**Hand-over after the visit: three-axis brushless camera gimbal**

The customer supplies parts to multicopter builders, who bolt them under their own aircraft and sell the whole. They want a gimbal that keeps a small action camera steady and lets the pilot aim it. They expect 3,000 a year.

- **Camera:** 59 mm wide, 41 mm high, 30 mm deep, up to 90 g. Builders use several makes, so its balance point varies.
- **Movement:** 90° each way in yaw, 25° each way in roll and pitch, at up to 300°/s.
- **Aircraft side:** a belly plate 45 mm wide with four M3 threads on a 30.5 mm square.
- **Height:** 115 mm at most over everything with the camera level, or it meets the ground before the landing legs do.
- **Mass:** 220 g at most without the camera. Every gram costs flying time.
- **Vibration:** propellers shake the belly at 70 Hz and above. No more than a tenth may reach the camera mount.
- **Landings:** hard ones reach 10 g, with the camera on. Nothing may bend or slip.
- **Supply:** the aircraft's three-cell pack, 9 to 15 V, through a two-pole RCY battery plug. In normal flight it should draw 4.2 W at 12 V.
- **Signals:** the pilot's commands come on receiver leads with 2.54 mm plugs. Builders set it up from a computer by USB.
- **Weather:** dry days, 0 to 40 °C.
- **Repair:** crashes happen. A builder must be able to change one motor at the bench without sending the gimbal back.

**Price:** they aim for €110 a set delivered, and will put no more than €15,000 into tooling at the start. They sell to many small builders and expect the design to change with the cameras, so they don't want money tied up in tools for shapes that may not last.

**Design reasoning**

**What the motors and plates must bear**

At 10 g the camera weighs 0.09 × 98 = 9 N. Everything that turns in yaw, camera included, is about 0.21 kg, or 21 N.

For speed I assume 300°/s (5.2 rad/s) reached in 0.05 s, so 105 rad/s². About 0.21 kg at a mean radius of 30 mm gives 0.00019 kg m² and 0.020 N m in yaw. Roll turns about 0.165 kg at 25 mm, which takes 0.011 N m. A camera strapped on 5 mm out of balance adds 0.09 × 9.81 × 0.005 = 0.0044 N m.

**Direct drive or gears**

A small brushless motor with a gearhead could be lighter. But half a degree of gear play moves a point 20 m away by 175 mm, and the picture shows it. The torques above are small enough for direct drive, so each axis is an outrunner with no gearing. Two motion sensors, one on the controller and one under the camera, close the loop, so the joints need no encoders.

- Yaw: 28 × 5 mm stator, 0.085 N m/A × 0.71 A = 0.06 N m rated.
- Roll and pitch: 22 × 6 mm stator, 0.077 × 0.52 = 0.04 N m rated.

Roll needs 0.52 × 7.5 Ω = 3.9 V a phase at rated torque with cold windings, and a flat pack gives at most 4.5 V. Warm windings need more, but the moves above take less than half of the rated torque. Pitch needs less torque than roll but takes the same motor. That makes 6,000 alike a year and one spare for both axes, which serves the price.

**One-sided camera mount**

A yoke with a second bearing beyond the camera would spare the pitch motor its overhang. But the camera needs freedom sideways: roughly 40 g of pitch motor and plate, 32 mm to one side, balances 90 g about 15 mm to the other. The camera then reaches 44.5 mm from the roll axis, and a yoke arm would have to stand outside that, heavier and in the way of sliding. I hang the shelf from one side.

The shelf's top is 20 mm below the pitch axis, so the middle of a 41 mm camera lies 0.5 mm above it. The yaw arm's underside is 37 mm above the roll axis. With roll and pitch both at 25° the camera's top edge comes within about 4 mm of it, and within about 3 mm of the yaw motor's rim.

The roll bearings carry the camera overhung too. Their centres are 7.8 mm apart, as far as the bell allows, and the camera hangs 39.6 mm ahead of the front one: 9 × 47.4 / 7.8 = 55 N. With the plates and pitch motor I estimate 87 N, half of the static rating of 169 N.

**Isolation inside the height**

Four silicone balls on a 64 mm square carry the lower plate. At 0.9 N/mm each under about 0.25 kg they sag 0.7 mm and bounce at 19 Hz, so 70 Hz passes at 1 / ((70/19)² − 1) = 8%. Balls twice as stiff would bounce at 27 Hz and pass 17%. Their flanges leave 48.7 mm for the 45 mm belly plate.

The balls hold the plates 14.2 mm apart, and the 50 mm square controller goes into that gap, where it adds no height.

Should the balls let go, two loops of 1 mm nylon cord hold the plates together. They sit at the front corners, where the yaw arm never passes. Each lies on the upper plate beside the belly plate, runs through deburred holes and hangs 9.6 mm under the lower plate with its knot at the bottom. The plates can part by 7.4 mm before a knot touches.

**Plates joined at the edge**

Plates that are screwed through are 2 mm thick. Plates tapped in the edge are 4 mm, which leaves 1 mm of metal on each side of an M2 thread. A bent 2 mm bracket would save screws, but would halve the width that grips a motor.

- Yaw arm, at the end of its window: 9 N × 36.5 mm over 12.8 × 2 mm gives 39 MPa from the camera. At 1 mm thick it would be four times that.
- Roll plate, the hardest worked of the 2 mm plates: its two 3.5 mm strips twist under about 14 N at 35.5 mm. That is 33 N a strip over half of 21 mm, or 150 MPa against 276 MPa yield in 6061-T6.

Corner screws at 0.25 N m pull about 625 N each. The camera asks 9 × 45.5 / 2 mm / 2 = 102 N of each at the upright.

**Gripping a motor by its bell**

The upright and the side plate each end in a slit ring that clamps the motor's steel bell with one M2 screw. The motor goes in from behind until a step meets the plate. The bell's band is 28.51 js7 in a 28.5 H7 bore, so the screw squeezes almost at once and hardly bends the ring's thin finger first.

The stators of roll and pitch ride on the driven side, so their leads pass through hollow shafts.

**Ten wires through a turning joint**

Yaw turns only 90° each way, so slack replaces a slip ring. The yaw shaft's 4.8 mm bore just takes six 1 mm motor leads and a 2.1 mm sleeve with the four sensor wires. The leads run along the arm and down the back of the upright, where a tie holds the bundle. The roll shaft's 3.8 mm bore takes six leads, the pitch shaft three.

Each motor has a small terminal board in its base, reached through a window in the plate. Changing the pitch motor means unsoldering three joints. The roll motor takes six, since the pitch leads run through its shaft too. The yaw motor takes all nine, with the controller off and the sensor lead drawn out.

**Where the tooling money goes**

Cast or moulded arms would each need a tool for 3,000 pieces a year, and shapes may change. So the two damper plates are laser-cut from 1.5 mm 5052-H32, and the six arm pieces are milled from 6061-T6 plate with inside corners that small cutters reach. Motor bases and caps are turned from 6061-T6, with fits that must run true cut in one chucking. Flux rings are turned from mild steel, shafts turned and ground from 303 stainless.

The laminations do earn dies: 34 a gimbal is 102,000 a year in two shapes. They are bonded, dipped in epoxy and wound before the stack goes on its base. Bearings, magnets, isolators, plugs and screws are bought.

**Order of assembly**

The yaw motor is screwed under the lower plate, then come arm with upright, roll motor, roll arm, pitch motor and shelf. The leads are fed down the yaw shaft while it is open from above, and soldered. The controller then covers it, the isolators and upper plate close the stack, and the two cords are tied under the lower plate. To mount it, a builder undoes the two cords between the plates, pulls the upper plate off its isolators, screws it to the aircraft from below with M3 button heads, refits them and fastens the cords again.

**Check against the brief**

- Camera size and 90 g: clearance not shown yet. There is about 3 mm to the yaw motor and 2.4 mm to the cords' knots at the worst angles, from which the strap's thickness still goes off, once under the camera and once over it. Two layers of 1.5 mm would use up the 3 mm, and a camera slid outward to balance it comes nearer the knots. The strap and the slide must be fixed and the upright lengthened to suit; the height has 13 mm to spare.
- Ranges: the joints and leads allow them, subject to the camera's clearance. There are no end stops, and the leads are laid for these ranges only. Without power the joints swing freely and can tear them, so stops must be added on all three axes before release.
- 300°/s: to be tested. Rated torque is more than twice the estimate, but the current limit below leaves roll only 0.02 / 0.015 = 1.3 times. Peak torque needs 0.8 × 7.5 = 6 V a phase in roll and pitch and 1.1 × 4.3 = 4.7 V in yaw, which a flat pack can't give.
- Belly plate: met, 1.8 mm free on each side to the isolators and 0.4 mm to the cords.
- Height: met, 101.7 mm of the 115 mm allowed.
- Mass: met at 180 g. A tally by links gives 193 g, so the first set must be weighed.
- Vibration: 8% calculated with a 90 g camera, to be tested with the lightest one too, which lets more through.
- 10 g landing: to be tested. A bell 40 °C warmer loses 11.6 × 10⁻⁶ × 28.5 × 40 = 0.013 mm of squeeze, because the aluminium ring grows faster. I estimate that the clamps hold 10 g up to a bell of nearly 60 °C, and 5 g at 80 °C; steady rated current would bring it to about 100 °C. So the controller limits steady motor current to half its rated value, and the builder's set-up can't raise it: a quarter of the heat leaves a bell at about 40 + 60 / 4 = 55 °C, and roll keeps 0.02 N m for the 0.015 it needs. The two temperatures are estimates less than 5 °C apart, so the bell's heat and the clamps' grip are to be tested at 40 °C. The isolators would stretch about 25 / 3.6 = 7 mm; whether they stay in their eyes is to be tested. Two cords between the plates, slack over those 7 mm, are there to catch the gimbal if the balls let go above people; their strength is to be tested with a drop.
- Supply and signals: met, with an RCY plug, drivers for 8 to 60 V, a converter for up to 32 V, 2.54 mm headers and USB mini-B. 4.2 W in flight is to be tested.
- Weather: to be tested. Steady rated torque makes about 3 W a motor and, by estimate, 100 °C in still air at 40 °C. The magnets bear 120 °C, but a hand on the bell doesn't bear 100 °C, so the halved current is needed here too.
- Repair: possible at the bench, with three to nine joints to unsolder, but the clamp screw needs a torque driver set to 0.07 N m. I estimate that the finger starts to yield near 0.08. Friction can scatter the screw's pull by more than that margin, so repeated clamping is to be tested, and the finger thickened if it bends.
- Price and tooling: not costed. One motor for two axes, flat milled plates and dies for laminations only serve them. Whether a set stays within €110 delivered and the dies within €15,000 must be worked out from suppliers' prices before release.

The current limit is a setting, which has no shape in the model that follows. It goes into every controller before delivery, and I won't release the gimbal without it or without the cords.

design.py (build123d, millimetres) builds the pieces and their assembly, and ends with product, the parts list, where each made piece names the folder of its shop programs. Its other words: bodies: what moves as one, the first standing still; joins: how the copies of a body hold; joints: a tree, each at 0 in the pose drawn; cables: drawn only; order: each copy with the way it comes from, and how far; show: about six seconds of the product at work; stands: false if it is held, hung or bolted down; mounted: what a wall, door or bench holds; in_place: wound, tied or threaded where it sits; carries: the load of its use; yearly: how many are made in a year; spec: the ratings, loads, sizes and flows of such a product; drives: what moves each axis; tools: tool points with their payload; tolerances: datums, sizes and fits that matter, by piece. Part 1 of 2:

FILE: design.py
"""Three-axis brushless gimbal for an action camera: yaw, roll and pitch, each driven directly by a hollow-shaft outrunner."""
import math
from functools import cache
from types import SimpleNamespace

from build123d import *


YAW_POSE, ROLL_POSE, PITCH_POSE = 23, -6, -5.5
YAW_RANGE, ROLL_RANGE, PITCH_RANGE = 90, 25, 25  # to either side of neutral: shelf level, looking along the damper plates' x

# ---- Links
AXIS_Z = 32  # height of the roll and pitch axes
UPRIGHT_X = 32.5  # yaw axis to the upright's front face
UPRIGHT_REACH = 37  # roll axis to the yaw arm
ROLL_PLATE_REACH = 30.5  # roll axis to the side plate
SIDE_PLATE_REACH = 34.5  # pitch axis to the roll plate
BRACKET_REACH = 20  # pitch axis to the shelf's top
MOTOR_PROUD = 5  # a clamped motor's base stands out of its ring
THIN, THICK = 2, 4  # plates that are screwed through, plates that are tapped in the edge
FOOT_W = 24.5  # width of all plates where two meet
FOOT_SCREWS = 14  # between the two screws of such a corner
LEAD_IN = 0.3
EDGE_BREAK = 0.2

# ---- Screws: M2 button heads outside, M2 pan heads under the controller, nylon M3 through it
# The steel ones go in with medium threadlocker, at 0.25 N m but for the two clamp screws
M2, M3 = 2, 3
PITCHES = {M2: 0.4, M3: 0.5}
CLEAR = {M2: 2.4, M3: 3.4}
HEAD_D, HEAD_H, HEAD_KEY = 3.8, 1.3, 1.3
MOTOR_SCREW_L, CORNER_SCREW_L, CLAMP_SCREW_L, BASE_SCREW_L = 5, 6, 10, 4
MOTOR_PCD = 12
TAP_PAST, DRILL_PAST = 0.8, 1  # thread beyond a screw's tip, drilled hole beyond the thread

# ---- Yaw arm, roll plate and camera bracket
ARM_NOSE_D = 23.5
ARM_BORE = 6.5
ARM_WINDOW_FROM, ARM_WINDOW_TO = 14, 29.5
DISC_D, DISC_BORE = 25, 4.2
NECK_W = 18.5
FLARE_FROM, FLARE_TO = 6.5, 2.5  # the neck widens between these distances from the next plate
WINDOW_W, WINDOW_FROM, WINDOW_LAND, WINDOW_R = 11.5, 9, 0.6, 2
NOOK_R = 1.6  # inside corners of the outlines

# ---- Upright and side plate
RING_D, RING_BORE = 31, 28.5
SHANK_W = 22
SHANK_FLARE_FROM, SHANK_FLARE_TO = 5.8, 3
WEB_W, SLOT_W, SLOT_R, SLOT_LAND = 3.5, 7, 3, 5.5
LONG_SLOT_FROM, SHORT_SLOT_FROM = 16, 19.3
SLIT_W = 2.2
# A torque driver sets each clamp screw to 0.07 N m: the finger then stays elastic, and the band presses the bell with 600 N in all
CLAMP_AT, CLAMP_HOLE = 16.4, 2.2
SLIT_OUT = WEB_W / 2 + SLOT_W
TIE_W, TIE_T, TIE_HEAD, TIE_STUB, TIE_BACK = 2, 0.7, 3.6, 0.7, 8.5
TIE_ROOMS = (4.1, 3.1)  # for the wires behind the upright and behind the side plate

# ---- Shelf
SHELF_L, SHELF_R = 64.5, 5.5
SHELF_SLOT_W, SHELF_SLOT_FROM, SHELF_SLOT_TO, SHELF_SLOT_R = 11, 9, 59, 4
STRAP_W, STRAP_FROM, STRAP_TO, STRAP_SPAN = 2.2, 11, 55, 20

# ---- Damper plates and dampers
PLATE_T, PLATE_GAP = 1.5, 14.2
DAMPER_SQUARE = 64
EYE_D, EYE_BORE = 15.3, 11
SPOKE_W, BAY_R, EYE_BLEND = 11, 28, 3
LOWER_BORE, UPPER_BORE = 9, 26
MOUNT_SQUARE = 30.5  # the multicopter stack pattern: the plate is taken off its dampers and screwed under the aircraft with M3 button heads (ISO 7380)
FLANGE_D, FLANGE_T = 15.3, 2
WAIST_D, WAIST_FLARE_D, STEP_END_D, STEP_D, BELLY_D = 12.6, 13.3, 14.8, 15.3, 18.3
STEP_H, BELLY_H = 10, 5.8
DAMPER_BORE, DAMPER_WALL = 8, 0.9  # the steps flex like a bellows: with its camera the gimbal sags 0.7 mm and bounces at 19 Hz
RUBBER_R = 0.5
CORD_D, CORD_HOLE, CORD_SPAN, CORD_OUT, CORD_SLACK, CORD_KNOT = 1, 1.6, 3.6, 35.2, 8, 2.2  # a 10 g landing stretches the dampers by 7 mm, and the cords stay slack over that
CORDS = [Rot(0, 0, turn) * Pos(CORD_OUT, 0, 0) for turn in (-45, 45)]  # the front corners: clear of the belly plate above and of the yaw arm below

# ---- Motors: z runs from the base's mounting face to the cap's
MOTOR_L, CAP_T, CAP_WEB, RIM_GAP, RIM_W, RIM_EDGE = 14, 2, 1.3, 0.4, 1.2, 0.5
BAND_OVER = 0.01  # the band, js7, lies in the middle of its clamp's H7, so the screw squeezes it and has next to no play to bend the finger through
BELL_STEP, BASE_RELIEF = 0.35, 0.15  # a clamped motor goes in from behind until its bell's step meets the plate; the clamp can't touch its base
STEP_Z, UNDERCUT_W, UNDERCUT_H = MOTOR_PROUD + THICK, 0.5, 0.1
TEETH, POLES, SHEET = 12, 14, 0.5
STACK_Z, AIR_GAP, MAGNET_T, MAGNET_L, MAGNET_ARC = 4.8, 0.3, 1.7, 6, 20
TIP_T, SLOT_MOUTH, PUNCH_R = 1, 1.6, 0.25
NOTCH_W, NOTCH_H = 1.2, 0.6  # takes the key of the mandrel on which the sheets are bonded and wound, and then points at the terminals
EPOXY, EPOXY_BARE = 0.1, 0.2  # the stack's insulating skin, which keeps clear of its seat and of the air gap
COIL_GAP, COIL_ENDS = 0.25, (0.8, 1.1)
GLUE, PRESS = 0.04, 0.04  # on the diameter
RING_TIGHT, SHAFT_TIGHT = 0.03, 0.015  # the thin flux ring and the aluminium hub bear no more, so retaining compound holds them too
SEAT_TIGHT, JOURNAL_PLAY = 0.004, 0.01  # the outer rings are pushed lightly into K6 seats with retaining compound; the shaft slides through the inner rings
BEARING_EDGE, SHAFT_END, GROOVE_PLAY = 0.15, 0.3, 0.1
SHIM_T, SHIM_W = 0.2, 1  # chosen from 0.1 to 0.3 to leave 0.05 of end play at most; the hanging weight keeps all the balls loaded one way
RECESS, SHAFT_FLANGE_T, FLANGE_PLAY, SHAFT_STEP, SHAFT_WALL = 0.6, 0.5, 0.2, 1, 0.6  # the flange lies below the cap's face
RIB_H, SHOULDER_H = 0.4, 0.6
LEAD_SLOT_L, LEAD_SLOT_W, LEAD_SLOT_DEPTH, LEAD_LEDGE, LEAD_ROOM = 8, 3.2, 1.8, 0.5, 1
TERMINAL_T, TERMINAL_PLAY, TERMINAL_PITCH, TERMINAL_HOLE, TERMINAL_PAD, SOLDER_H = 0.8, 0.1, 2.2, 0.8, 1.4, 0.6
YAW_BASE_HOLES = (16, 20.5)


def motor(**sizes):
    m = SimpleNamespace(**sizes)
    m.sheets = round(m.stack / SHEET)
    m.ring_bore = m.stator + 2 * (AIR_GAP + MAGNET_T)
    m.magnet_z = STACK_Z + (m.stack - MAGNET_L) / 2
    m.spigot_z = m.magnet_z + MAGNET_L
    m.top = MOTOR_L + m.boss
    m.ledge = m.top - RECESS
    m.bearing_zs = (m.bearing_z, m.tube_top - m.bearing_w)
    m.housing, m.journal, m.rib, m.shoulder = m.bearing - SEAT_TIGHT, m.shaft - JOURNAL_PLAY, m.bearing - 2 * RIB_H, m.tube + 2 * SHOULDER_H
    m.clip_z = m.bearing_z - SHIM_T - m.clip_t  # the clip bears on the groove's outer flank
    m.groove_w, m.coil_out = m.clip_t + GROOVE_PLAY, m.stator / 2 - TIP_T - COIL_GAP
    m.bore, m.seat, m.flange = m.shaft - 2 * SHAFT_WALL, m.shaft + SHAFT_STEP, m.shaft + 2 * SHAFT_STEP
    return m


PCD_CROSS = [(MOTOR_PCD / 2 * math.cos(math.radians(a)), MOTOR_PCD / 2 * math.sin(math.radians(a))) for a in range(0, 360, 90)]
PCD_SQUARE = [(MOTOR_PCD / 2 * math.cos(math.radians(a)), MOTOR_PCD / 2 * math.sin(math.radians(a))) for a in range(45, 360, 90)]


def corners(x, y):
    return [(i * x / 2, j * y / 2) for i, j in ((1, 1), (-1, 1), (-1, -1), (1, -1))]


# 2805 for yaw: MR106ZZ bearings, SW 6 snap ring, 4.3 ohms a phase, 0.085 N m/A
# 2206 for roll and pitch: MR95ZZ bearings, SW 5 snap ring, 7.5 ohms a phase, 0.077 N m/A
# The 2206 carries the overhung camera: its bearings stand as far apart as the bell allows, and its hub runs on into a boss behind the cap
# In a 10 g landing the front roll bearing takes half of its static rating of 169 N.
LARGE = motor(base_d=34.6, band=None, d=34.6, rim=3.3, floor=2.5, stator=28, stack=5, yoke=15.5, tooth=2.4, tube=12, tube_top=9.8,
              shaft=6, bearing=10, bearing_w=3, bearing_z=1.8, groove=5.7, clip_t=0.7, clip_w=1.1,
              hub=15.4, hub_z=10.3, boss=0, lead_r=12, base_holes=corners(*YAW_BASE_HOLES), cap_holes=PCD_CROSS)
SMALL = motor(base_d=RING_BORE - 2 * BASE_RELIEF, band=RING_BORE + BAND_OVER, d=RING_BORE + 2 * BELL_STEP, rim=4, floor=3, stator=22, stack=6, yoke=12.4, tooth=1.8, tube=10.2, tube_top=12.4,
              shaft=5, bearing=9, bearing_w=3, bearing_z=1.6, groove=4.8, clip_t=0.5, clip_w=1,
              hub=12, hub_z=MOTOR_L - CAP_WEB, boss=3, lead_r=10.8, base_holes=PCD_SQUARE, cap_holes=[])

# ---- Controller, in the damper plates' frame
BOARD, BOARD_T, BOARD_R, BOARD_SQUARE, BOARD_HOLE = 50, 1.6, 2.5, 45, 3.2
PILLAR_D, PILLAR_H = 5, 4
NYLON_L, NYLON_HEAD_D, NYLON_HEAD_H = 8, 5.5, 2.4
NYLON_TRIMMED = BOARD_T + PILLAR_H + PLATE_T  # cut off flush under the lower plate, whose three turns of thread hold it
PIN_PITCH, PIN, PIN_HOLE, PIN_TAIL, PIN_OUT = 2.54, 0.64, 1, 3, 6  # 0.1 inch headers
MOTOR_HEADER_XS, MOTOR_HEADER_Y, MOTOR_PIN_Z = (-14, 0, 14), -22, 4.2  # pitch, roll, yaw
PLUG_L, PLUG_OFF = 14, 1
RC_HEADER, RC_PINS, RC_BACK, RC_LIFT = (20, -10.3), 5, 1.5, 0.6
USB_Y, USB_L, USB_W, USB_H, USB_SHELL = 13.3, 9.2, 7.7, 4, 0.35  # USB mini-B
USB_CONTACT_PITCH, USB_TAB_L, USB_TAB_W, USB_TABS_BACK = 0.8, 1.4, 0.9, (3.3, 8.3)
USB_PEGS_BACK, USB_PEGS_APART, USB_PEG_HOLE, USB_PEG_D, USB_PEG_L = 5.9, 4.4, 0.9, 0.8, 2.2
I2C_Y, SOCKET_IN = -1.7, 0.8
SOCKET_L, SOCKET_W, SOCKET_H, SOCKET_WALL, SOCKET_BACK = 4.25, 6, 2.9, 0.5, 1.25  # JST SH, 4 poles at 1 mm
SH_PITCH, SH_GRIP, SH_GRIP_W = 1, 2, 7
I2C_PINS = {"SDA": "#5f78d0", "+3V3": "#d2402f", "SCL": "#1f9e7e", "GND": "black"}  # pins 1 to 4 of both sockets, with their wires
POWER_PADS, POWER_HOLE = ((-13.2, 22.4), (-13.2, 18.2)), 0.85  # plus, minus
RELIEF_OFF, RELIEF_HOLE = 10.2, 2.2  # the battery lead is woven down through these holes and up into its pads, so no pull or shake reaches the solder
BEC_L, BEC_W, BEC_H, BEC_NOSE = 13, 5.8, 4, 6  # JST RCY, 2 poles at 2.5 mm
BEC_PITCH = 2.5
BEC_AT, BEC_TURN, BEC_DIP, BEC_LEAN = (8.8, -26, 15.6), 119, 9, 6  # its lead end, from the lower plate's underside
FERRITE_D, FERRITE_BORE, FERRITE_H, FERRITE_R = 13, 7, 5, 1
FERRITE_AT, FERRITE_TILT = (28, 1.2, -0.2), (12, -3, 0)

# ---- Camera sensor, under the shelf
SENSOR_L, SENSOR_W, SENSOR_T, SENSOR_R, SENSOR_FROM = 16, 20, 1.6, 1, 0.5
TAPE_L, TAPE_W, TAPE_T = 14, 18, 1

UP = (Align.CENTER, Align.CENTER, Align.MIN)
DOWN = (Align.CENTER, Align.CENTER, Align.MAX)
AHEAD = (Align.MIN, Align.CENTER)


def tap_drill(d):
    return d - PITCHES[d]


def both_sides(half):
    """An outline that is symmetric about x, from its corners on the +y side."""
    return [*[(x, -y) for x, y in half], *half[::-1]]


def turned(profile):
    """Revolves a closed profile of (diameter, z) about z."""
    with BuildPart() as part:
        with BuildSketch(Plane.XZ):
            Polygon(*[(d / 2, z) for d, z in profile], align=None)
        revolve(axis=Axis.Z)
    return part.part


def tapped_hole(at, along, thread, drilled):
    """The room of an M2 hole: thread at its major diameter, then the tap drill with its point."""
    core = tap_drill(M2)
    point = core / 2 / math.tan(math.radians(70))
    return Plane(at, z_dir=along) * turned([(0, 0), (M2, 0), (M2, thread), (core, thread), (core, drilled), (0, drilled + point)])


def foot_holes(x):
    return [(x, side * FOOT_SCREWS / 2) for side in (-1, 1)]


def plate(face, thickness):
    """A milled plate: the face extruded, with the edges of its upper side broken."""
    with BuildPart() as part:
        extrude(face, amount=thickness)
        chamfer(part.faces().sort_by(Axis.Z)[-1].edges(), EDGE_BREAK)
    return part.part


# ================= Damper plates and dampers
def spider_face():
    with BuildSketch() as spider:
        for turn in (45, -45):
            Rectangle(DAMPER_SQUARE * math.sqrt(2), SPOKE_W, rotation=turn)
        fillet(spider.vertices().sort_by_distance((0, 0, 0))[:4], BAY_R)
        with Locations(*corners(DAMPER_SQUARE, DAMPER_SQUARE)):
            Circle(EYE_D / 2)
        fillet(spider.vertices().sort_by_distance((0, 0, 0))[8:16], EYE_BLEND)
        with Locations(*corners(DAMPER_SQUARE, DAMPER_SQUARE)):
            Circle(EYE_BORE / 2, mode=Mode.SUBTRACT)
        with Locations(*[(at * Pos(0, side * CORD_SPAN / 2, 0)).position for at in CORDS for side in (-1, 1)]):
            Circle(CORD_HOLE / 2, mode=Mode.SUBTRACT)  # deburred for the cords
    return spider.sketch


def upper_plate_face():
    with BuildSketch() as face:
        add(spider_face())
        Circle(UPPER_BORE / 2, mode=Mode.SUBTRACT)
        with Locations(*corners(MOUNT_SQUARE, MOUNT_SQUARE)):
            Circle(CLEAR[M3] / 2, mode=Mode.SUBTRACT)
    return face.sketch


def lower_plate_face():
    with BuildSketch() as face:
        add(spider_face())
        Circle(LOWER_BORE / 2, mode=Mode.SUBTRACT)
        with Locations(*corners(*YAW_BASE_HOLES[::-1])):
            Circle(CLEAR[M2] / 2, mode=Mode.SUBTRACT)
        with Locations((0, -LARGE.lead_r)):
            SlotOverall(LEAD_SLOT_L + 2 * LEAD_ROOM, LEAD_SLOT_W + 2 * LEAD_ROOM, mode=Mode.SUBTRACT)  # clear of the yaw motor's leads
    return face.sketch


def make_upper_plate():
    with BuildPart() as part:
        extrude(upper_plate_face(), amount=PLATE_T)
    return part.part


def make_lower_plate():
    with BuildPart() as part:
        extrude(lower_plate_face(), amount=PLATE_T)
        with Locations(*corners(BOARD_SQUARE, BOARD_SQUARE)):
            Hole(M3 / 2)  # tapped for the controller's screws
    return part.part


DAMPER_H = PLATE_GAP + 2 * (PLATE_T + FLANGE_T)


def make_damper():
    seat, groove, end = PLATE_GAP / 2, PLATE_GAP / 2 + PLATE_T, DAMPER_H / 2
    steps = [(BELLY_D, BELLY_H / 2), (STEP_D, BELLY_H / 2), (STEP_END_D, STEP_H / 2), (WAIST_FLARE_D, STEP_H / 2), (WAIST_D, seat)]
    outside = [*steps, (EYE_BORE, seat), (EYE_BORE, groove), (FLANGE_D, groove), (FLANGE_D, end)]
    inside = [*[(d - 2 * DAMPER_WALL, z - DAMPER_WALL) for d, z in steps], (DAMPER_BORE, seat - DAMPER_WALL), (DAMPER_BORE, end)]
    half = [*outside, *inside[::-1]]
    with BuildPart() as damper:
        with BuildSketch(Plane.XZ) as section:
            Polygon(*both_sides([(d / 2, z) for d, z in half]), align=None)
            rims = {(BELLY_D / 2, BELLY_H / 2), (STEP_END_D / 2, STEP_H / 2), (FLANGE_D / 2, end)}
            fillet([v for v in section.vertices() if any(math.dist((v.X, abs(v.Y)), rim) < 0.01 for rim in rims)], RUBBER_R)
        revolve(axis=Axis.Z)
    return damper.part


def make_cord():
    """Tied in a loop that lies on the upper plate and hangs slack under the lower one, whose underside is z = 0."""
    top = 2 * PLATE_T + PLATE_GAP
    with BuildPart() as cord:
        with BuildSketch(Plane.YZ):
            with Locations((0, (top - CORD_SLACK) / 2)):
                RectangleRounded(CORD_SPAN + CORD_D, top + CORD_SLACK + 2 * CORD_D, CORD_D)
                Rectangle(CORD_SPAN - CORD_D, top + CORD_SLACK, mode=Mode.SUBTRACT)
        extrude(amount=CORD_D / 2, both=True)
        with Locations((0, 0, -CORD_SLACK - CORD_D / 2)):
            Sphere(CORD_KNOT / 2)
    return cord.part


# ================= Arms: each lies on z = 0, with its motor's axis at the origin and its length along +x
ARM_L = UPRIGHT_X + THICK


def window(start, end):
    with BuildSketch() as opening:
        with Locations((start, 0)):
            RectangleRounded(end - start, WINDOW_W, WINDOW_R, align=AHEAD)
    return opening.sketch


def yaw_arm_face():
    nose = ARM_NOSE_D / 2
    lean = math.atan2(FOOT_W / 2, ARM_L) + math.acos(nose / math.hypot(ARM_L, FOOT_W / 2))
    with BuildSketch() as face:
        Circle(nose)
        Polygon(*both_sides([(nose * math.cos(lean), nose * math.sin(lean)), (ARM_L, FOOT_W / 2)]), align=None)
        add(window(ARM_WINDOW_FROM, ARM_WINDOW_TO), mode=Mode.SUBTRACT)
    return face.sketch


def make_yaw_arm():
    with BuildPart() as arm:
        add(plate(yaw_arm_face(), THIN))
        with Locations((0, 0, THIN)):
            CounterSinkHole(ARM_BORE / 2, ARM_BORE / 2 + LEAD_IN, counter_sink_angle=90)
        with Locations(*PCD_CROSS, *foot_holes(ARM_L - THICK / 2)):
            Hole(CLEAR[M2] / 2)
    return arm.part


def disc_plate_face(reach):
    with BuildSketch() as face:
        Circle(DISC_D / 2)
        Polygon(*both_sides([(0, NECK_W / 2), (reach - FLARE_FROM, NECK_W / 2), (reach - FLARE_TO, FOOT_W / 2), (reach + THICK, FOOT_W / 2)]), align=None)
        fillet([v for v in face.vertices() if abs(abs(v.Y) - NECK_W / 2) < 0.01], NOOK_R)
        add(window(WINDOW_FROM, reach - WINDOW_LAND), mode=Mode.SUBTRACT)
    return face.sketch


def disc_plate(reach):
    with BuildPart() as part:
        add(plate(disc_plate_face(reach), THIN))
        with Locations((0, 0, THIN)):
            CounterSinkHole(DISC_BORE / 2, DISC_BORE / 2 + LEAD_IN, counter_sink_angle=90)
        with Locations(*PCD_SQUARE, *foot_holes(reach + THICK / 2)):
            Hole(CLEAR[M2] / 2)
    return part.part


def make_roll_plate():
    return disc_plate(ROLL_PLATE_REACH)


def make_camera_bracket():
    return disc_plate(BRACKET_REACH)


def clamp_plate_face(reach):
    """The outline with its two slots, before the bore and the slit."""
    with BuildSketch() as face:
        Circle(RING_D / 2)
        Polygon(*both_sides([(0, SHANK_W / 2), (reach - SHANK_FLARE_FROM, SHANK_W / 2), (reach - SHANK_FLARE_TO, FOOT_W / 2), (reach, FOOT_W / 2)]), align=None)
        fillet([v for v in face.vertices() if abs(abs(v.Y) - SHANK_W / 2) < 0.01], NOOK_R)
        for start, side in ((SHORT_SLOT_FROM, 1), (LONG_SLOT_FROM, -1)):
            with Locations((start, side * (WEB_W + SLOT_W) / 2)):
                RectangleRounded(reach - SLOT_LAND - start, SLOT_W, SLOT_R, align=AHEAD, mode=Mode.SUBTRACT)
    return face.sketch


CLAMP_THREAD = CLAMP_SCREW_L + TAP_PAST
CORNER_THREAD = CORNER_SCREW_L - THIN + TAP_PAST
THROUGH_THREAD = SLOT_LAND + SLOT_R  # the corner screws' holes run out in the slots


def clamp_plate(reach):
    with BuildPart() as part:
        add(plate(clamp_plate_face(reach), THICK))
        with Locations((0, 0, THICK)):
            CounterSinkHole(RING_BORE / 2, RING_BORE / 2 + LEAD_IN, counter_sink_angle=90)
        with Locations((0, SLIT_OUT - SLIT_W / 2)):
            Box(SHORT_SLOT_FROM + SLOT_R, SLIT_W, THICK, align=(Align.MIN, Align.CENTER, Align.MIN), mode=Mode.SUBTRACT)
        edge = (CLAMP_AT, SHANK_W / 2, THICK / 2)
        add(tapped_hole(edge, (0, -1, 0), CLAMP_THREAD, CLAMP_THREAD + DRILL_PAST), mode=Mode.SUBTRACT)
        with Locations(Plane(edge, z_dir=(0, 1, 0))):
            Hole(CLAMP_HOLE / 2, SHANK_W / 2 - SLIT_OUT + SLIT_W / 2)
        for x, y in foot_holes(reach):
            add(tapped_hole((x, y, THICK / 2), (-1, 0, 0), THROUGH_THREAD, THROUGH_THREAD + DRILL_PAST), mode=Mode.SUBTRACT)
    return part.part


def make_upright():
    return clamp_plate(UPRIGHT_REACH)


def make_side_plate():
    return clamp_plate(SIDE_PLATE_REACH)


def shelf_face():
    with BuildSketch() as face:
        Rectangle(SHELF_L, FOOT_W, align=AHEAD)
        fillet(face.vertices().group_by(Axis.X)[-1], SHELF_R)
        with Locations((SHELF_SLOT_FROM, 0)):
            RectangleRounded(SHELF_SLOT_TO - SHELF_SLOT_FROM, SHELF_SLOT_W, SHELF_SLOT_R, align=AHEAD, mode=Mode.SUBTRACT)
        with Locations(*[((STRAP_FROM + STRAP_TO) / 2, side * STRAP_SPAN / 2) for side in (-1, 1)]):
            SlotOverall(STRAP_TO - STRAP_FROM, STRAP_W, mode=Mode.SUBTRACT)
    return face.sketch


def make_shelf():
    with BuildPart() as shelf:
        add(plate(shelf_face(), THICK))
        for x, y in foot_holes(0):
            add(tapped_hole((x, y, THICK / 2), (1, 0, 0), CORNER_THREAD, CORNER_THREAD + DRILL_PAST), mode=Mode.SUBTRACT)
    return shelf.part


# ================= Motors
def motor_base(m):
    low, high = m.bearing_z + m.bearing_w, m.bearing_zs[1]
    with BuildPart() as base:
        add(turned([(m.housing + 2 * EDGE_BREAK, 0), (m.base_d - 2 * RIM_EDGE, 0), (m.base_d, RIM_EDGE), (m.base_d, m.rim), (m.shoulder, m.rim), (m.shoulder, STACK_Z), (m.tube, STACK_Z),
                    (m.tube, m.tube_top - EDGE_BREAK), (m.tube - 2 * EDGE_BREAK, m.tube_top), (m.housing + 2 * EDGE_BREAK, m.tube_top), (m.housing, m.tube_top - EDGE_BREAK),
                    (m.housing, high), (m.rib, high), (m.rib, low), (m.housing, low), (m.housing, EDGE_BREAK)]))
        with BuildSketch(Plane.XY.offset(m.floor)):  # room for the coils' ends and their tails
            Circle(m.base_d / 2 - RIM_W)
            Circle(m.shoulder / 2, mode=Mode.SUBTRACT)
        extrude(amount=m.rim, mode=Mode.SUBTRACT)
        for inset, depth in ((0, LEAD_SLOT_DEPTH), (LEAD_LEDGE, m.rim)):  # the terminal board's pocket, and the way for the tails behind it
            with BuildSketch():
                with Locations((m.lead_r, 0)):
                    SlotOverall(LEAD_SLOT_L - 2 * inset, LEAD_SLOT_W - 2 * inset, rotation=90)
            extrude(amount=depth, mode=Mode.SUBTRACT)
        chamfer(base.faces().sort_by(Axis.Z)[0].inner_wires().sort_by(Axis.X)[-1].edges(), LEAD_IN)
        with Locations(*m.base_holes):
            Hole(M2 / 2, STACK_Z)
    return base.part


TERMINALS = [(k * TERMINAL_PITCH, 0) for k in (-1, 0, 1)]
TERMINAL_L, TERMINAL_W = LEAD_SLOT_L - 2 * TERMINAL_PLAY, LEAD_SLOT_W - 2 * TERMINAL_PLAY


def make_terminal_board():
    """Each plated hole takes the tail of one phase from behind and its lead from the front."""
    with BuildPart() as board:
        with BuildSketch():
            SlotOverall(TERMINAL_L, TERMINAL_W)
        extrude(amount=TERMINAL_T)
        with Locations(*TERMINALS):
            Hole(TERMINAL_HOLE / 2)
    return board.part


def make_solder_joint():
    with BuildPart() as bead:
        Cylinder(TERMINAL_PAD / 2, SOLDER_H, align=UP)
        fillet(bead.edges().sort_by(Axis.Z)[-1], 0.8 * SOLDER_H)
    return bead.part


def slot_outline(m):
    """Corners of one winding slot, which lies about +x between two teeth and runs out past the rim."""
    half = math.pi / TEETH
    sin, cos = math.sin(half), math.cos(half)
    root, tip = m.yoke / 2, m.stator / 2 - TIP_T
    side = [(root, (root * sin - m.tooth / 2) / cos), (tip * cos + m.tooth / 2 * sin, tip * sin - m.tooth / 2 * cos),
            ((tip - SLOT_MOUTH / 2 * sin) / cos, SLOT_MOUTH / 2), (m.stator / 2 + SHEET, SLOT_MOUTH / 2)]
    return both_sides(side)


def slots(m, lining=0):
    with BuildSketch() as slot:
        Polygon(*slot_outline(m), align=None)
        fillet(slot.vertices(), PUNCH_R)
        if lining:
            offset(amount=-lining)
    with BuildSketch() as ring:
        with PolarLocations(0, TEETH, 180 / TEETH):
            add(slot.sketch)
    return ring.sketch


def notch_outline(m):
    """Corners of the keyway, which lies under the tooth along +x and runs out into the bore."""
    return both_sides([(m.tube / 2 - NOTCH_H, NOTCH_W / 2), (m.tube / 2 + NOTCH_H, NOTCH_W / 2)])


def lamination(m):
    with BuildSketch() as notch:
        Polygon(*notch_outline(m)[::-1], align=None)
        fillet(notch.vertices(), PUNCH_R)
    with BuildPart() as sheet:
        with BuildSketch():
            Circle(m.stator / 2)
            Circle((m.tube + GLUE) / 2, mode=Mode.SUBTRACT)
            add(slots(m), mode=Mode.SUBTRACT)
            add(notch.sketch, mode=Mode.SUBTRACT)
        extrude(amount=SHEET)
    return sheet.part


def insulation(m):
    """The epoxy that lines the slots and covers both faces of the bonded stack."""
    with BuildPart() as skin:
        with BuildSketch(Plane.XY.offset(-EPOXY)):
            Circle(m.stator / 2 - EPOXY_BARE)
            Circle(m.shoulder / 2 + EPOXY_BARE, mode=Mode.SUBTRACT)
            add(slots(m, EPOXY), mode=Mode.SUBTRACT)
        extrude(amount=m.stack + 2 * EPOXY)
        with BuildSketch():
            Circle(m.stator / 2)
            add(slots(m), mode=Mode.SUBTRACT)
        extrude(amount=m.stack, mode=Mode.SUBTRACT)
    return skin.part


def coil(m):
    """100 turns on the insulated tooth that lies along +x."""
    ends = (m.yoke / 2 + COIL_GAP, m.coil_out)
    with BuildPart() as wound:
        for x, end in zip(ends, COIL_ENDS):
            with BuildSketch(Plane.YZ.offset(x)):
                RectangleRounded(2 * x * math.tan(math.pi / TEETH) - COIL_GAP, m.stack + 2 * end, end)
        loft()
        Box(m.stator, m.tooth + 2 * EPOXY, m.stack + 2 * EPOXY, mode=Mode.SUBTRACT)
    return wound.part


def cap_outside(m):
    """From the cap's face out to its rim, as (diameter, z)."""
    boss = [(m.hub - 2 * LEAD_IN, m.top), (m.hub, m.top - LEAD_IN), (m.hub, MOTOR_L)] if m.boss else []
    return [*boss, (m.d - 2 * LEAD_IN, MOTOR_L), (m.d, MOTOR_L - LEAD_IN)]


def rotor_cap(m):
    spigot, seam, pocket, web, wall = m.ring_bore + RING_TIGHT, MOTOR_L - CAP_T, m.flange + FLANGE_PLAY, MOTOR_L - CAP_WEB, m.ring_bore - 2 * RIM_W
    hub = [(m.hub, m.hub_z), (m.hub, web)] if m.hub_z < web else []
    with BuildPart() as cap:
        add(turned([(m.seat, m.hub_z), *hub, (wall, web), (wall, m.spigot_z), (spigot - 2 * EDGE_BREAK, m.spigot_z), (spigot, m.spigot_z + EDGE_BREAK), (spigot, seam),
                    (m.d - 2 * EDGE_BREAK, seam), (m.d, seam + EDGE_BREAK), *cap_outside(m)[::-1],
                    (pocket, m.top), (pocket, m.ledge), (m.seat + 2 * EDGE_BREAK, m.ledge), (m.seat, m.ledge - EDGE_BREAK)]))
        for at in m.cap_holes:
            with Locations(at):
                Hole(M2 / 2)
    return cap.part


def flux_ring(m):
    low, high = m.rim + RIM_GAP, MOTOR_L - CAP_T
    outside = [(m.d, low)]
    if m.band:
        root = m.band - 2 * UNDERCUT_H
        outside = [(m.band - 2 * EDGE_BREAK, low), (m.band, low + EDGE_BREAK), (m.band, STEP_Z - UNDERCUT_W), (root, STEP_Z - UNDERCUT_W), (root, STEP_Z), (m.d, STEP_Z)]
    return turned([(m.ring_bore, low), *outside, (m.d, high), (m.ring_bore + 2 * EDGE_BREAK, high), (m.ring_bore, high - EDGE_BREAK)])


def magnet(m):
    with BuildPart() as arc:
        with BuildSketch(Plane.XZ):
            with Locations((m.stator / 2 + AIR_GAP, m.magnet_z)):
                Rectangle(MAGNET_T - GLUE / 2, MAGNET_L, align=(Align.MIN, Align.MIN))
        revolve(axis=Axis.Z, revolution_arc=MAGNET_ARC)
    return arc.part


def shaft(m):
    seat, flank, top = m.seat + SHAFT_TIGHT, m.clip_z + m.groove_w, m.ledge + SHAFT_FLANGE_T
    return turned([(m.bore + 2 * EDGE_BREAK, SHAFT_END), (m.shaft - 2 * BEARING_EDGE, SHAFT_END), (m.journal, SHAFT_END + BEARING_EDGE), (m.journal, m.clip_z), (m.groove, m.clip_z),
                   (m.groove, flank), (m.journal, flank), (m.journal, m.tube_top), (seat - 2 * EDGE_BREAK, m.tube_top), (seat, m.tube_top + LEAD_IN), (seat, m.ledge),
                   (m.flange, m.ledge), (m.flange, top), (m.bore + 2 * LEAD_IN, top), (m.bore, top - LEAD_IN), (m.bore, SHAFT_END + EDGE_BREAK)])


def bearing_inner(m):
    with BuildPart() as ring:
        Cylinder(m.shaft / 2 + RIB_H, m.bearing_w, align=UP)
        Hole(m.shaft / 2)
        chamfer(ring.edges().filter_by(GeomType.CIRCLE).sort_by(SortBy.RADIUS)[:2], BEARING_EDGE)
    return ring.part


def bearing_outer(m):
    """The outer ring with its two shields, which lie a little below its faces."""
    race, shield, c, w = m.bearing - 2 * RIB_H, m.shaft + 2 * RIB_H + EDGE_BREAK, BEARING_EDGE, m.bearing_w
    return turned([(shield, c), (race, c), (race, 0), (m.bearing - 2 * c, 0), (m.bearing, c), (m.bearing, w - c), (m.bearing - 2 * c, w), (race, w), (race, w - c), (shield, w - c)])


def shim(m):
    with BuildPart() as ring:
        Cylinder(m.shaft / 2 + SHIM_W, SHIM_T, align=UP)
        Hole((m.shaft + GLUE) / 2)
    return ring.part


def clip(m):
    with BuildPart() as ring:
        Cylinder(m.groove / 2 + m.clip_w, m.clip_t, align=UP)
        Hole(m.groove / 2)
        Box(m.flange, m.shaft / 4, m.clip_t, align=(Align.MIN, Align.CENTER, Align.MIN), mode=Mode.SUBTRACT)
    return ring.part


def make_yaw_motor_base(): return motor_base(LARGE)
def make_yaw_lamination(): return lamination(LARGE)
def make_yaw_slot_insulation(): return insulation(LARGE)
def make_yaw_coil(): return coil(LARGE)
def make_yaw_rotor_cap(): return rotor_cap(LARGE)
def make_yaw_flux_ring(): return flux_ring(LARGE)
def make_yaw_magnet(): return magnet(LARGE)
def make_yaw_shaft(): return shaft(LARGE)
def make_motor_base(): return motor_base(SMALL)
def make_lamination(): return lamination(SMALL)
def make_slot_insulation(): return insulation(SMALL)
def make_coil(): return coil(SMALL)
def make_rotor_cap(): return rotor_cap(SMALL)
def make_flux_ring(): return flux_ring(SMALL)
def make_magnet(): return magnet(SMALL)
def make_shaft(): return shaft(SMALL)


# ================= Boards and what is plugged into them
MOTOR_PINS = [(k * PIN_PITCH, 0) for k in (-1, 0, 1)]
RC_ROWS = [(k - (RC_PINS - 1) / 2) * PIN_PITCH for k in range(RC_PINS)]
USB_PEGS_AT = (BOARD / 2 - USB_PEGS_BACK, USB_Y)


def make_controller():
    with BuildPart() as board:
        with BuildSketch():
            RectangleRounded(BOARD, BOARD, BOARD_R)
        extrude(amount=BOARD_T)
        with Locations(*corners(BOARD_SQUARE, BOARD_SQUARE)):
            Hole(BOARD_HOLE / 2)
        with Locations(*[(x + dx, MOTOR_HEADER_Y) for x in MOTOR_HEADER_XS for dx, _ in MOTOR_PINS],
                       *[(RC_HEADER[0] - row * PIN_PITCH, RC_HEADER[1] + y) for row in (0, 1) for y in RC_ROWS]):
            Hole(PIN_HOLE / 2)
        with Locations(*POWER_PADS):
            Hole(POWER_HOLE / 2)
        with Locations(*[(x + RELIEF_OFF, y) for x, y in POWER_PADS]):
            Hole(RELIEF_HOLE / 2)
        with Locations(USB_PEGS_AT), GridLocations(0, USB_PEGS_APART, 1, 2):
            Hole(USB_PEG_HOLE / 2)
    return board.part


def make_sensor_board():
    with BuildPart() as board:
        with BuildSketch():
            RectangleRounded(SENSOR_L, SENSOR_W, SENSOR_R)
        extrude(amount=SENSOR_T)
    return board.part


def make_sensor_tape():
    with BuildPart() as pad:
        Box(TAPE_L, TAPE_W, TAPE_T, align=UP)
    return pad.part


def bent_pins(pins, side=PIN):
    """Square pins that rise from the board at (x, y) to a height, then run along +x to a tip."""
    with BuildPart() as part:
        for x, y, height, tip in pins:
            with Locations((x, y, -PIN_TAIL)):
                Box(side, side, PIN_TAIL + height + side / 2, align=UP)
            with Locations((x, y, height)):
                Box(tip - x, side, side, align=(Align.MIN, Align.CENTER, Align.CENTER))
    return part.part


def make_motor_header_pins(side=PIN):
    return bent_pins([(0, y, MOTOR_PIN_Z, PLUG_OFF + PIN_OUT) for y, _ in MOTOR_PINS], side)


def make_motor_header_bar():
    with BuildPart() as bar:
        with Locations(*[(0, y) for y, _ in MOTOR_PINS]):
            Box(PIN_PITCH, PIN_PITCH, PIN_PITCH, align=UP)
        add(make_motor_header_pins(PIN - PRESS), mode=Mode.SUBTRACT)
    return bar.part


def make_receiver_header_pins(side=PIN):
    return bent_pins([(-row * PIN_PITCH, y, RC_LIFT + (row + 0.5) * PIN_PITCH, RC_BACK + PIN_PITCH + PIN_OUT) for row in (0, 1) for y in RC_ROWS], side)


def make_receiver_header_bar():
    with BuildPart() as bar:
        with Locations((RC_BACK, 0, 0)):
            Box(PIN_PITCH, RC_PINS * PIN_PITCH, 2 * PIN_PITCH + RC_LIFT, align=(Align.MIN, Align.CENTER, Align.MIN))
        add(make_receiver_header_pins(PIN - PRESS), mode=Mode.SUBTRACT)
    return bar.part


def make_motor_plug():
    """Three crimped contacts in a flat housing; its mouth is at x = 0, and its wires leave at +x."""
    with BuildPart() as plug:
        Box(PLUG_L, 3 * PIN_PITCH, PIN_PITCH, align=(Align.MIN, Align.CENTER, Align.CENTER))
        for y, _ in MOTOR_PINS:
            with Locations((0, y, 0)):
                Box(PIN_OUT + PLUG_OFF, PIN - PRESS, PIN - PRESS, align=(Align.MIN, Align.CENTER, Align.CENTER), mode=Mode.SUBTRACT)
            with Locations((PLUG_L, y, 0)):
                Box(PLUG_OFF, 0.7 * PIN_PITCH, 0.7 * PIN_PITCH, align=(Align.MAX, Align.CENTER, Align.CENTER), mode=Mode.SUBTRACT)
            with Locations((PIN_OUT, y, PIN_PITCH / 2)):
                Box(PIN_PITCH, PIN_PITCH / 2, PIN / 2, align=DOWN, mode=Mode.SUBTRACT)  # the contact's latch window
    return plug.part


def make_usb_socket():
    """Its mouth is at x = 0 and faces +x."""
    def mouth(wall):
        half = [(wall, USB_W / 2 - wall - USB_SHELL), (USB_H * 0.4, USB_W / 2 - wall - USB_SHELL), (USB_H * 0.55, USB_W / 2 - wall), (USB_H - wall, USB_W / 2 - wall)]
        with BuildSketch(Plane.YZ) as section:
            Polygon(*[(y, z) for z, y in both_sides(half)][::-1], align=None)
            fillet(section.vertices().group_by(Axis.Y)[-1], USB_SHELL)
        return section.sketch

    with BuildPart() as socket:
        extrude(mouth(0), amount=USB_L, dir=(-1, 0, 0))
        extrude(mouth(USB_SHELL), amount=PIN_OUT, dir=(-1, 0, 0), mode=Mode.SUBTRACT)
        with Locations((-PLUG_OFF, 0, USB_H * 0.6)):
            Box(PIN_OUT, USB_W * 0.65, USB_H * 0.3, align=(Align.MAX, Align.CENTER, Align.CENTER))  # the tongue
        with Locations((-PLUG_OFF, 0, USB_H * 0.45)), GridLocations(0, USB_CONTACT_PITCH, 1, 5):
            Box(PIN_OUT, USB_CONTACT_PITCH / 2, USB_SHELL, align=(Align.MAX, Align.CENTER, Align.CENTER))  # its five contacts
        with Locations(*[(-back, 0, 0) for back in USB_TABS_BACK]):
            Box(USB_TAB_L, USB_W + 2 * USB_TAB_W, USB_SHELL, align=UP)  # the shell's solder tabs
        with Locations((-USB_L, 0, USB_H * 0.7)), GridLocations(0, USB_W, 1, 2):
            Box(2 * USB_TAB_L, USB_SHELL, USB_TAB_W, mode=Mode.SUBTRACT)  # notches where the shell is folded onto its insert
        with Locations((-PIN_OUT / 2, 0, USB_H)), GridLocations(0, USB_W / 2, 1, 2):
            Box(PIN_OUT / 2, PLUG_OFF, 2 * USB_SHELL, mode=Mode.SUBTRACT)  # windows that catch the plug
        with Locations((-USB_PEGS_BACK, 0, 0)), GridLocations(0, USB_PEGS_APART, 1, 2):
            Cylinder(USB_PEG_D / 2, USB_PEG_L, align=DOWN)
    return socket.part


def make_sensor_socket():
    """Its mouth is at x = 0 and faces +x."""
    with BuildPart() as socket:
        Box(SOCKET_L, SOCKET_W, SOCKET_H, align=(Align.MAX, Align.CENTER, Align.MIN))
        with Locations((0, 0, SOCKET_H / 2)):
            Box(SOCKET_L - SOCKET_BACK, SOCKET_W - 2 * SOCKET_WALL, SOCKET_H - 2 * SOCKET_WALL, align=(Align.MAX, Align.CENTER, Align.CENTER), mode=Mode.SUBTRACT)
    return socket.part


def make_sensor_plug():
    with BuildPart() as plug:
        with Locations((0, 0, SOCKET_H / 2)):
            Box(SOCKET_L - SOCKET_BACK, SOCKET_W - 2 * SOCKET_WALL + PRESS, SOCKET_H - 2 * SOCKET_WALL + PRESS, align=(Align.MAX, Align.CENTER, Align.CENTER))
            Box(SH_GRIP, SH_GRIP_W, SOCKET_H - EDGE_BREAK, align=(Align.MIN, Align.CENTER, Align.CENTER))
    return plug.part


def make_power_plug():
    """Its leads leave at x = 0 toward +x; its mouth faces -x."""
    with BuildPart() as plug:
        Box(BEC_L, BEC_W, BEC_H, align=(Align.MAX, Align.CENTER, Align.CENTER))
        chamfer(plug.edges().filter_by(Axis.X).group_by(Axis.Z)[0], LEAD_IN * 2)  # the key
        with Locations((-BEC_L, 0, 0)):
            Box(BEC_NOSE, BEC_W - 2 * SOCKET_WALL - EDGE_BREAK, BEC_H - 3 * SOCKET_WALL, align=(Align.MIN, Align.CENTER, Align.CENTER), mode=Mode.SUBTRACT)
        with Locations(*[(-BEC_L + PLUG_OFF, side * BEC_PITCH / 2, 0) for side in (-1, 1)]):
            Box(BEC_NOSE, PIN, PIN, align=(Align.MIN, Align.CENTER, Align.CENTER))
        with Locations(*[(-BEC_NOSE, side * BEC_PITCH / 2, BEC_H / 2) for side in (-1, 1)]):
            Box(BEC_PITCH, BEC_PITCH / 2, SOCKET_WALL, align=(Align.MIN, Align.CENTER, Align.MAX), mode=Mode.SUBTRACT)  # the contacts' latch windows
    return plug.part


def make_ferrite_ring():
    with BuildPart() as ring:
        Cylinder(FERRITE_D / 2, FERRITE_H)
        Hole(FERRITE_BORE / 2)
        fillet(ring.edges().filter_by(GeomType.CIRCLE), FERRITE_R)
    return ring.part


# ================= Fasteners
def button_screw(length):
    with BuildPart() as screw:
        with BuildSketch(Plane.XZ):
            with BuildLine():
                rim, crown = (HEAD_D / 2, 0.15 * HEAD_H), (0.24 * HEAD_D, HEAD_H)
                Polyline(crown, (0, HEAD_H), (0, -length), (M2 / 2 - EDGE_BREAK, -length), (M2 / 2, EDGE_BREAK - length), (M2 / 2, 0), (HEAD_D / 2, 0), rim)
                RadiusArc(rim, crown, -0.6 * HEAD_D)
            make_face()
        revolve(axis=Axis.Z)
        with BuildSketch(Plane.XY.offset(HEAD_H)):
            RegularPolygon(HEAD_KEY / 2, 6, major_radius=False)
        extrude(amount=-0.75 * HEAD_H, mode=Mode.SUBTRACT)
    return screw.part


def pan_screw(d, length, head_d, head_h):
    with BuildPart() as screw:
        Cylinder(head_d / 2, head_h, align=UP)
        fillet(screw.edges().sort_by(Axis.Z)[-1], head_h / 2)
        Cylinder(d / 2, length, align=DOWN)
        chamfer(screw.edges().sort_by(Axis.Z)[0], 0.12 * d)
        with Locations((0, 0, head_h)):
            for turn in (0, 90):
                Box(head_d / 2, d / 4, head_h / 2, rotation=(0, 0, turn), align=DOWN, mode=Mode.SUBTRACT)
    return screw.part


def make_base_screw():
    return pan_screw(M2, BASE_SCREW_L, 2 * M2, 0.8 * M2)


def make_nylon_screw():
    return pan_screw(M3, NYLON_TRIMMED, NYLON_HEAD_D, NYLON_HEAD_H)


def make_pillar():
    with BuildPart() as pillar:
        Cylinder(PILLAR_D / 2, PILLAR_H, align=UP)
        Hole(BOARD_HOLE / 2)
    return pillar.part


def cable_tie(room):
    """Drawn round a clamp plate's web and the wires behind it; its head lies in the long slot."""
    with BuildPart() as tie:
        with BuildSketch(Plane.YZ):
            with Locations((0, (THICK - room) / 2)):
                RectangleRounded(WEB_W + 2 * TIE_T, THICK + room + 2 * TIE_T, TIE_T)
                Rectangle(WEB_W, THICK + room, mode=Mode.SUBTRACT)
        extrude(amount=TIE_W / 2, both=True)
        with BuildPart() as head:
            with Locations((0, -WEB_W / 2 - TIE_HEAD / 2, THICK)):
                Box(TIE_HEAD, TIE_HEAD, TIE_HEAD)
            fillet(head.edges(), TIE_HEAD / 4)
        with Locations((0, -WEB_W / 2 - TIE_HEAD / 2, THICK)):
            Box(TIE_W, TIE_T, TIE_HEAD / 2 + TIE_STUB, align=UP)  # the tail, cut off
    return tie.part


# ================= Where the links lie. The yaw link's frame is the product's: x forward, y toward the pitch motor.
def frame(origin, x, z):
    return Plane(origin, x_dir=x, z_dir=z).location


FLIP = Rot(180, 0, 0)
ARM_Z = AXIS_Z + UPRIGHT_REACH
PLATE_Z = ARM_Z + THIN + MOTOR_L
ROLL_FACE_X = MOTOR_PROUD - UPRIGHT_X
PITCH_X = ROLL_FACE_X + THIN + SIDE_PLATE_REACH
PITCH_FACE_Y = ROLL_PLATE_REACH - MOTOR_PROUD

BASE = Pos(0, 0, PLATE_Z) * Rot(0, 0, -YAW_POSE)
YAW = Pos(0, 0, AXIS_Z)
ROLL = YAW * Rot(ROLL_POSE, 0, 0)
PITCH = ROLL * Pos(PITCH_X, 0, 0) * Rot(0, PITCH_POSE, 0)

YAW_STATOR = BASE * frame((0, 0, 0), (0, -1, 0), (0, 0, -1))
YAW_ROTOR = Pos(0, 0, PLATE_Z) * FLIP
ROLL_STATOR = ROLL * frame((ROLL_FACE_X, 0, 0), (0, 1, 0), (-1, 0, 0))
ROLL_ROTOR = YAW * frame((ROLL_FACE_X, 0, 0), (0, 1, 0), (-1, 0, 0))
PITCH_STATOR = PITCH * frame((0, PITCH_FACE_Y, 0), (0, 0, -1), (0, 1, 0))
PITCH_ROTOR = ROLL * frame((PITCH_X, PITCH_FACE_Y, 0), (0, 0, -1), (0, 1, 0))
STATORS, ROTORS = (ROLL_STATOR, PITCH_STATOR), (ROLL_ROTOR, PITCH_ROTOR)

YAW_ARM = frame((0, 0, ARM_Z + THIN), (-1, 0, 0), (0, 0, -1))
UPRIGHT = YAW * frame((-ARM_L, 0, 0), (0, 0, 1), (1, 0, 0))
ROLL_PLATE, BRACKET = ROLL_STATOR * FLIP, PITCH_STATOR * FLIP
SIDE_PLATE = ROLL * frame((PITCH_X, ROLL_PLATE_REACH + THICK, 0), (-1, 0, 0), (0, -1, 0))
SHELF = PITCH * frame((0, PITCH_FACE_Y - THIN, -BRACKET_REACH - THICK), (0, -1, 0), (0, 0, 1))

CONTROLLER = BASE * Pos(0, 0, PLATE_T + PILLAR_H)
BOARD_TOP = CONTROLLER * Pos(0, 0, BOARD_T)
MOTOR_HEADERS = [BOARD_TOP * Pos(x, MOTOR_HEADER_Y) * Rot(0, 0, -90) for x in MOTOR_HEADER_XS]
MOTOR_PLUGS = [at * Pos(PLUG_OFF, 0, MOTOR_PIN_Z) for at in MOTOR_HEADERS]
TAPE = SHELF * Pos(SENSOR_FROM + SENSOR_L / 2, 0, 0) * Rot(0, 180, 0)
SENSOR = TAPE * Pos(0, 0, TAPE_T)

SENSOR_SOCKETS = (CONTROLLER * Pos(BOARD / 2 - SOCKET_IN, I2C_Y) * FLIP, SENSOR * Pos(SENSOR_L / 2 - SOCKET_IN, 0, SENSOR_T))
POWER_PLUG = BASE * Pos(BEC_AT) * Rot(0, 0, BEC_TURN) * Rot(0, BEC_DIP, 0) * Rot(BEC_LEAN, 0, 0)
FERRITE = BASE * Pos(FERRITE_AT) * Rot(FERRITE_TILT)


def stack(at, m):
    return [at * Pos(0, 0, STACK_Z + k * SHEET) for k in range(m.sheets)]


def teeth(at, m):
    return [at * Rot(0, 0, k * 360 / TEETH) * Pos(0, 0, STACK_Z + m.stack / 2) for k in range(TEETH)]


def poles(at):
    return [at * Rot(0, 0, k * 360 / POLES) for k in range(POLES)]


def bearings(at, m):
    return [at * Pos(0, 0, z) for z in m.bearing_zs]


TERMINAL_BOARDS = [at * Pos(m.lead_r, 0, LEAD_SLOT_DEPTH) * Rot(0, 0, 90) * FLIP for at, m in ((YAW_STATOR, LARGE), (ROLL_STATOR, SMALL), (PITCH_STATOR, SMALL))]
MOTOR_SCREWS = [at * Pos(x, y, THIN) for at, holes in ((YAW_ARM, PCD_CROSS), (ROLL_PLATE, PCD_SQUARE), (BRACKET, PCD_SQUARE)) for x, y in holes]
CORNER_SCREWS = [at * Pos(x, y) * FLIP for at, reach in ((YAW_ARM, UPRIGHT_X), (ROLL_PLATE, ROLL_PLATE_REACH), (BRACKET, BRACKET_REACH)) for x, y in foot_holes(reach + THICK / 2)]

# ================= Wiring
# Rails: VM, 9 to 15 V from the aircraft's three-cell pack by the red plug, through a 3 A fuse and a diode against wrong polarity;
#        a 100 uF electrolytic damps the surge of plugging in, and a suppressor diode clamps what is left.
#        At 12 V it takes 0.35 A working, 0.85 A with all three axes at rated torque, and 1.9 A with all three at peak.
#        3.3 V, 80 mA, from the controller's step-down converter (32 V input), for the processor and both motion sensors.
# Pitch motor: driver U3 (DRV8313, 2.5 A peak), header J1, three black leads through the yaw, roll and pitch shafts.
# Roll motor: driver U4, header J2, three black leads through the yaw and roll shafts.
# Yaw motor: driver U5, header J3, three black leads through the lower plate.
# The processor measures VM and scales the sine to it, so a blocked axis takes no more current than a free one; a driver's fault output stops all three.
# Peak torque is 0.8 A (yaw 1.1 A), allowed for two seconds; the 28 AWG leads and 3 A plugs bear that.
# Steady current is limited to half its rated value, 0.26 A (yaw 0.355 A), so that the bells stay cool enough for their clamps; set-up by USB can't raise it.
# Each motor's coils are a star of 3 x 4, soldered before the stator goes on its base; the three tails end on its terminal board.
# A motor lead comes with its plug on. Its plain end is fed down through the shafts before the controller covers them, and is soldered
# Camera sensor: I2C socket J6, four twisted wires from pin to like pin, twice round the ferrite ring, sleeved from under the controller to the upright.
# It goes down the yaw shaft first, and its four small contacts then clip into the plug at the sensor.
# USB: socket J5, for setting up; the TVS array U7 (USBLC6-2SC6) behind it clamps both data lines and the 5 V line
# There is no brake, encoder or stop button: the motors go limp when the red plug is pulled.
MOTOR_WIRE, SENSOR_WIRE, POWER_WIRE, SLEEVE, TAIL_WIRE = 1, 0.8, 1.4, 2.1, 0.3
LAY = 12.5  # length of one twist of the sensor lead
COIL_Z = STACK_Z - COIL_ENDS[1]
X, Y, Z = (1, 0, 0), (0, 1, 0), (0, 0, 1)


def run(body, at, across, *points, apart=MOTOR_WIRE):
    """Stations of a loom on one link, in that frame; its wires lie side by side along across."""
    return [(body, (at * Pos(p)).position, (at * Pos(across)).position - at.position, apart) for p in points]


def headings(points):
    steps = [b - a for a, b in zip(points, points[1:])]
    between = [a.normalized() * b.length + b.normalized() * a.length for a, b in zip(steps, steps[1:])]
    return [step.normalized() for step in (steps[0], *between, steps[-1])]


def flat(stations, count):
    wires = [[] for _ in range(count)]
    for (body, p, across, apart), ahead in zip(stations, headings([s[1] for s in stations])):
        side = (across - ahead * across.dot(ahead)).normalized()
        for k, wire in enumerate(wires):
            wire.append((body, p + side * (k - (count - 1) / 2) * apart))
    return wires


def twisted(stations, count):
    points = [s[1] for s in stations]
    aheads, side, turn, wires = headings(points), stations[0][2], 0, [[] for _ in range(count)]
    for (body, a, *_), b, start, end in zip(stations, points[1:], aheads, aheads[1:]):
        span = Edge.make_spline([a, b], [start, end])
        steps = max(1, round(5 * span.length / LAY))
        for step in range(steps):
            p, ahead = span @ (step / steps), span % (step / steps)
            side = (side - ahead * side.dot(ahead)).normalized()
            for k, wire in enumerate(wires):
                angle = turn + 2 * math.pi * (k - (count - 1) / 2) / count
                wire.append((body, p + (side * math.sin(angle) + ahead.cross(side) * math.cos(angle)) * SENSOR_WIRE / math.sqrt(2)))
            turn += 2 * math.pi * span.length / steps / LAY
    return wires


def cable(wire, d, finish):
    return {"d": d, "finish": finish, "through": [[body, list(p), list(ahead)] for (body, p, *_), ahead in zip(wire, headings([w[1] for w in wire]))]}


def from_plug(k):
    return run("base", MOTOR_PLUGS[k], Y, (PLUG_L - PLUG_OFF, 0, 0), (PLUG_L + 0.5, 0, 0), apart=PIN_PITCH)


def into_motor(body, stator, m, across):
    pads = LEAD_SLOT_DEPTH - TERMINAL_T
    return run(body, stator, across, (m.lead_r, 0, pads - 2 * MOTOR_WIRE), (m.lead_r, 0, pads - SOLDER_H), apart=TERMINAL_PITCH)


def tails(body, stator, m):
    """From each terminal, along the floor of the base, to the first coil of its phase."""
    r, z = m.coil_out - TIP_T / 4, (m.floor + COIL_Z) / 2
    for (y, _), tooth in zip(TERMINALS, (-1, 0, 2)):
        way = arc(0, 0, r, *[k * 360 / TEETH for k in range(1, tooth)], tooth * 360 / TEETH)
        yield run(body, stator, Y, (m.lead_r, y, LEAD_SLOT_DEPTH), (m.lead_r - TAIL_WIRE, y, z), *[(*p, z) for p in way[:-1]], (*way[-1], COIL_Z))


def arc(x, y, r, *angles):
    return [(x + r * math.cos(math.radians(a)), y + r * math.sin(math.radians(a))) for a in angles]


def down_the_yaw_link(row):
    """From the yaw shaft to the roll shaft. Row 0 is the inner one under the arm, and the outer one over its end."""
    k = row * MOTOR_WIRE
    way = [(k - 1.3, 43), *arc(-4.9, 38.2, 3.6 + k, 0, -45, -90), (-11, 34.9 - k), (-16.2 - 0.6 * k, 36.9 - 0.8 * k), (-19.6 - 0.7 * k, 39.6 - 0.7 * k), (-24.5, 41 - k), (-29.5, 41.3 - k),
           *arc(-34.2, 36.7, 4.9 - k, 90, 135, 180), (k - 38.1, 30.5), (k - 38.1, 26.5)]
    past_the_bell = [(k - 39.6, 0.8, 20.5), (k - 43.2, 1.6, 15.6), (k - 46.6, 1.4, 9.8)]
    into_the_boss = [*arc(-44.2, 4.1, 4.6 - k, 180, 225, 270), (-41, k - 0.5)]
    return run("yaw link", YAW, (0, -1, 0), *[(x, 0, z) for x, z in way], *past_the_bell, *[(x, 0, z) for x, z in into_the_boss])


def round_the_ferrite():
    """Two turns: (angle about the ring, distance from its axis, height, how far the wires climb on each other)."""
    turns = [(-54, 7.5, 0.4, 0), (-57, 7.1, -2.3, 0), (-63, 4.9, -3.5, 0), (-70, 2.8, -2.2, 0), (-80, 2.2, 0, 0), (-90, 2.9, 2.3, 0), (-100, 5.4, 3.3, 0.1), (-108, 8.2, 2.1, 0.5),
             (-114, 9.1, -0.5, 0.8), (-120, 7.9, -3.1, 0.8), (-132, 5.1, -3.9, 0.5), (-152, 2.6, -2.3, 0), (-188, 2.1, 0, 0), (-222, 2.9, 2.4, 0), (-228, 5.4, 3.3, 0)]
    stations = []
    for angle, r, z, climb in turns:
        outward = Vector(r - (FERRITE_D + FERRITE_BORE) / 4, 0, z).normalized()
        stations += run("base", FERRITE * Rot(0, 0, angle), Vector(Y) - outward * climb, (r, 0, z), apart=SENSOR_WIRE)
    return stations


YAW_LEAD = [*from_plug(2), *run("base", BASE, (3, 1, 0), (17, -40.8, 10.2), (21.5, -40.5, 6.6), apart=1.8), *run("base", BASE, (2, 2, -1), (20.5, -38.8, 2.6), apart=1.7),
            *run("base", BASE, (1, 1, -3), (12, -36.5, -0.2), (3.5, -33, -0.3), apart=1.3), *run("base", BASE, (3, 1, -1), (-0.3, -27, 0.6), apart=1.3),
            *run("base", BASE, X, (0, -20.5, 2.5), (0, -15.8, 3.2), (0, -12.9, 2), apart=1.4), *into_motor("base", YAW_STATOR, LARGE, (0, -1, 0))]
ROLL_LEAD = [*from_plug(1), *run("base", BASE, X, (1.5, -40.6, 9.6), (3.5, -40.8, 5.6), (0.5, -38, 2.4), (0.5, -33, 2.5), (4.5, -28, 3.3), apart=1.4),
             *run("base", BASE, X, (6, -21, 4.3), (4, -12, 4.6), (0.4, -4.6, 4.6), (0, -1.5, 3.3), (0, -0.3, 0), (0, -0.3, -3)), *down_the_yaw_link(1),
             *run("roll link", ROLL, (0, 0, 1), (-29, 0.5, 0), (-26.6, 0.5, 0), (-24.2, 1.5, 0), (-23.1, 4, 0), (-23.1, 7.2, 0)),
             *run("roll link", ROLL, (0, 0, 1), (-24.4, 9.9, 0), apart=1.6), *into_motor("roll link", ROLL_STATOR, SMALL, (0, -1, 0))]
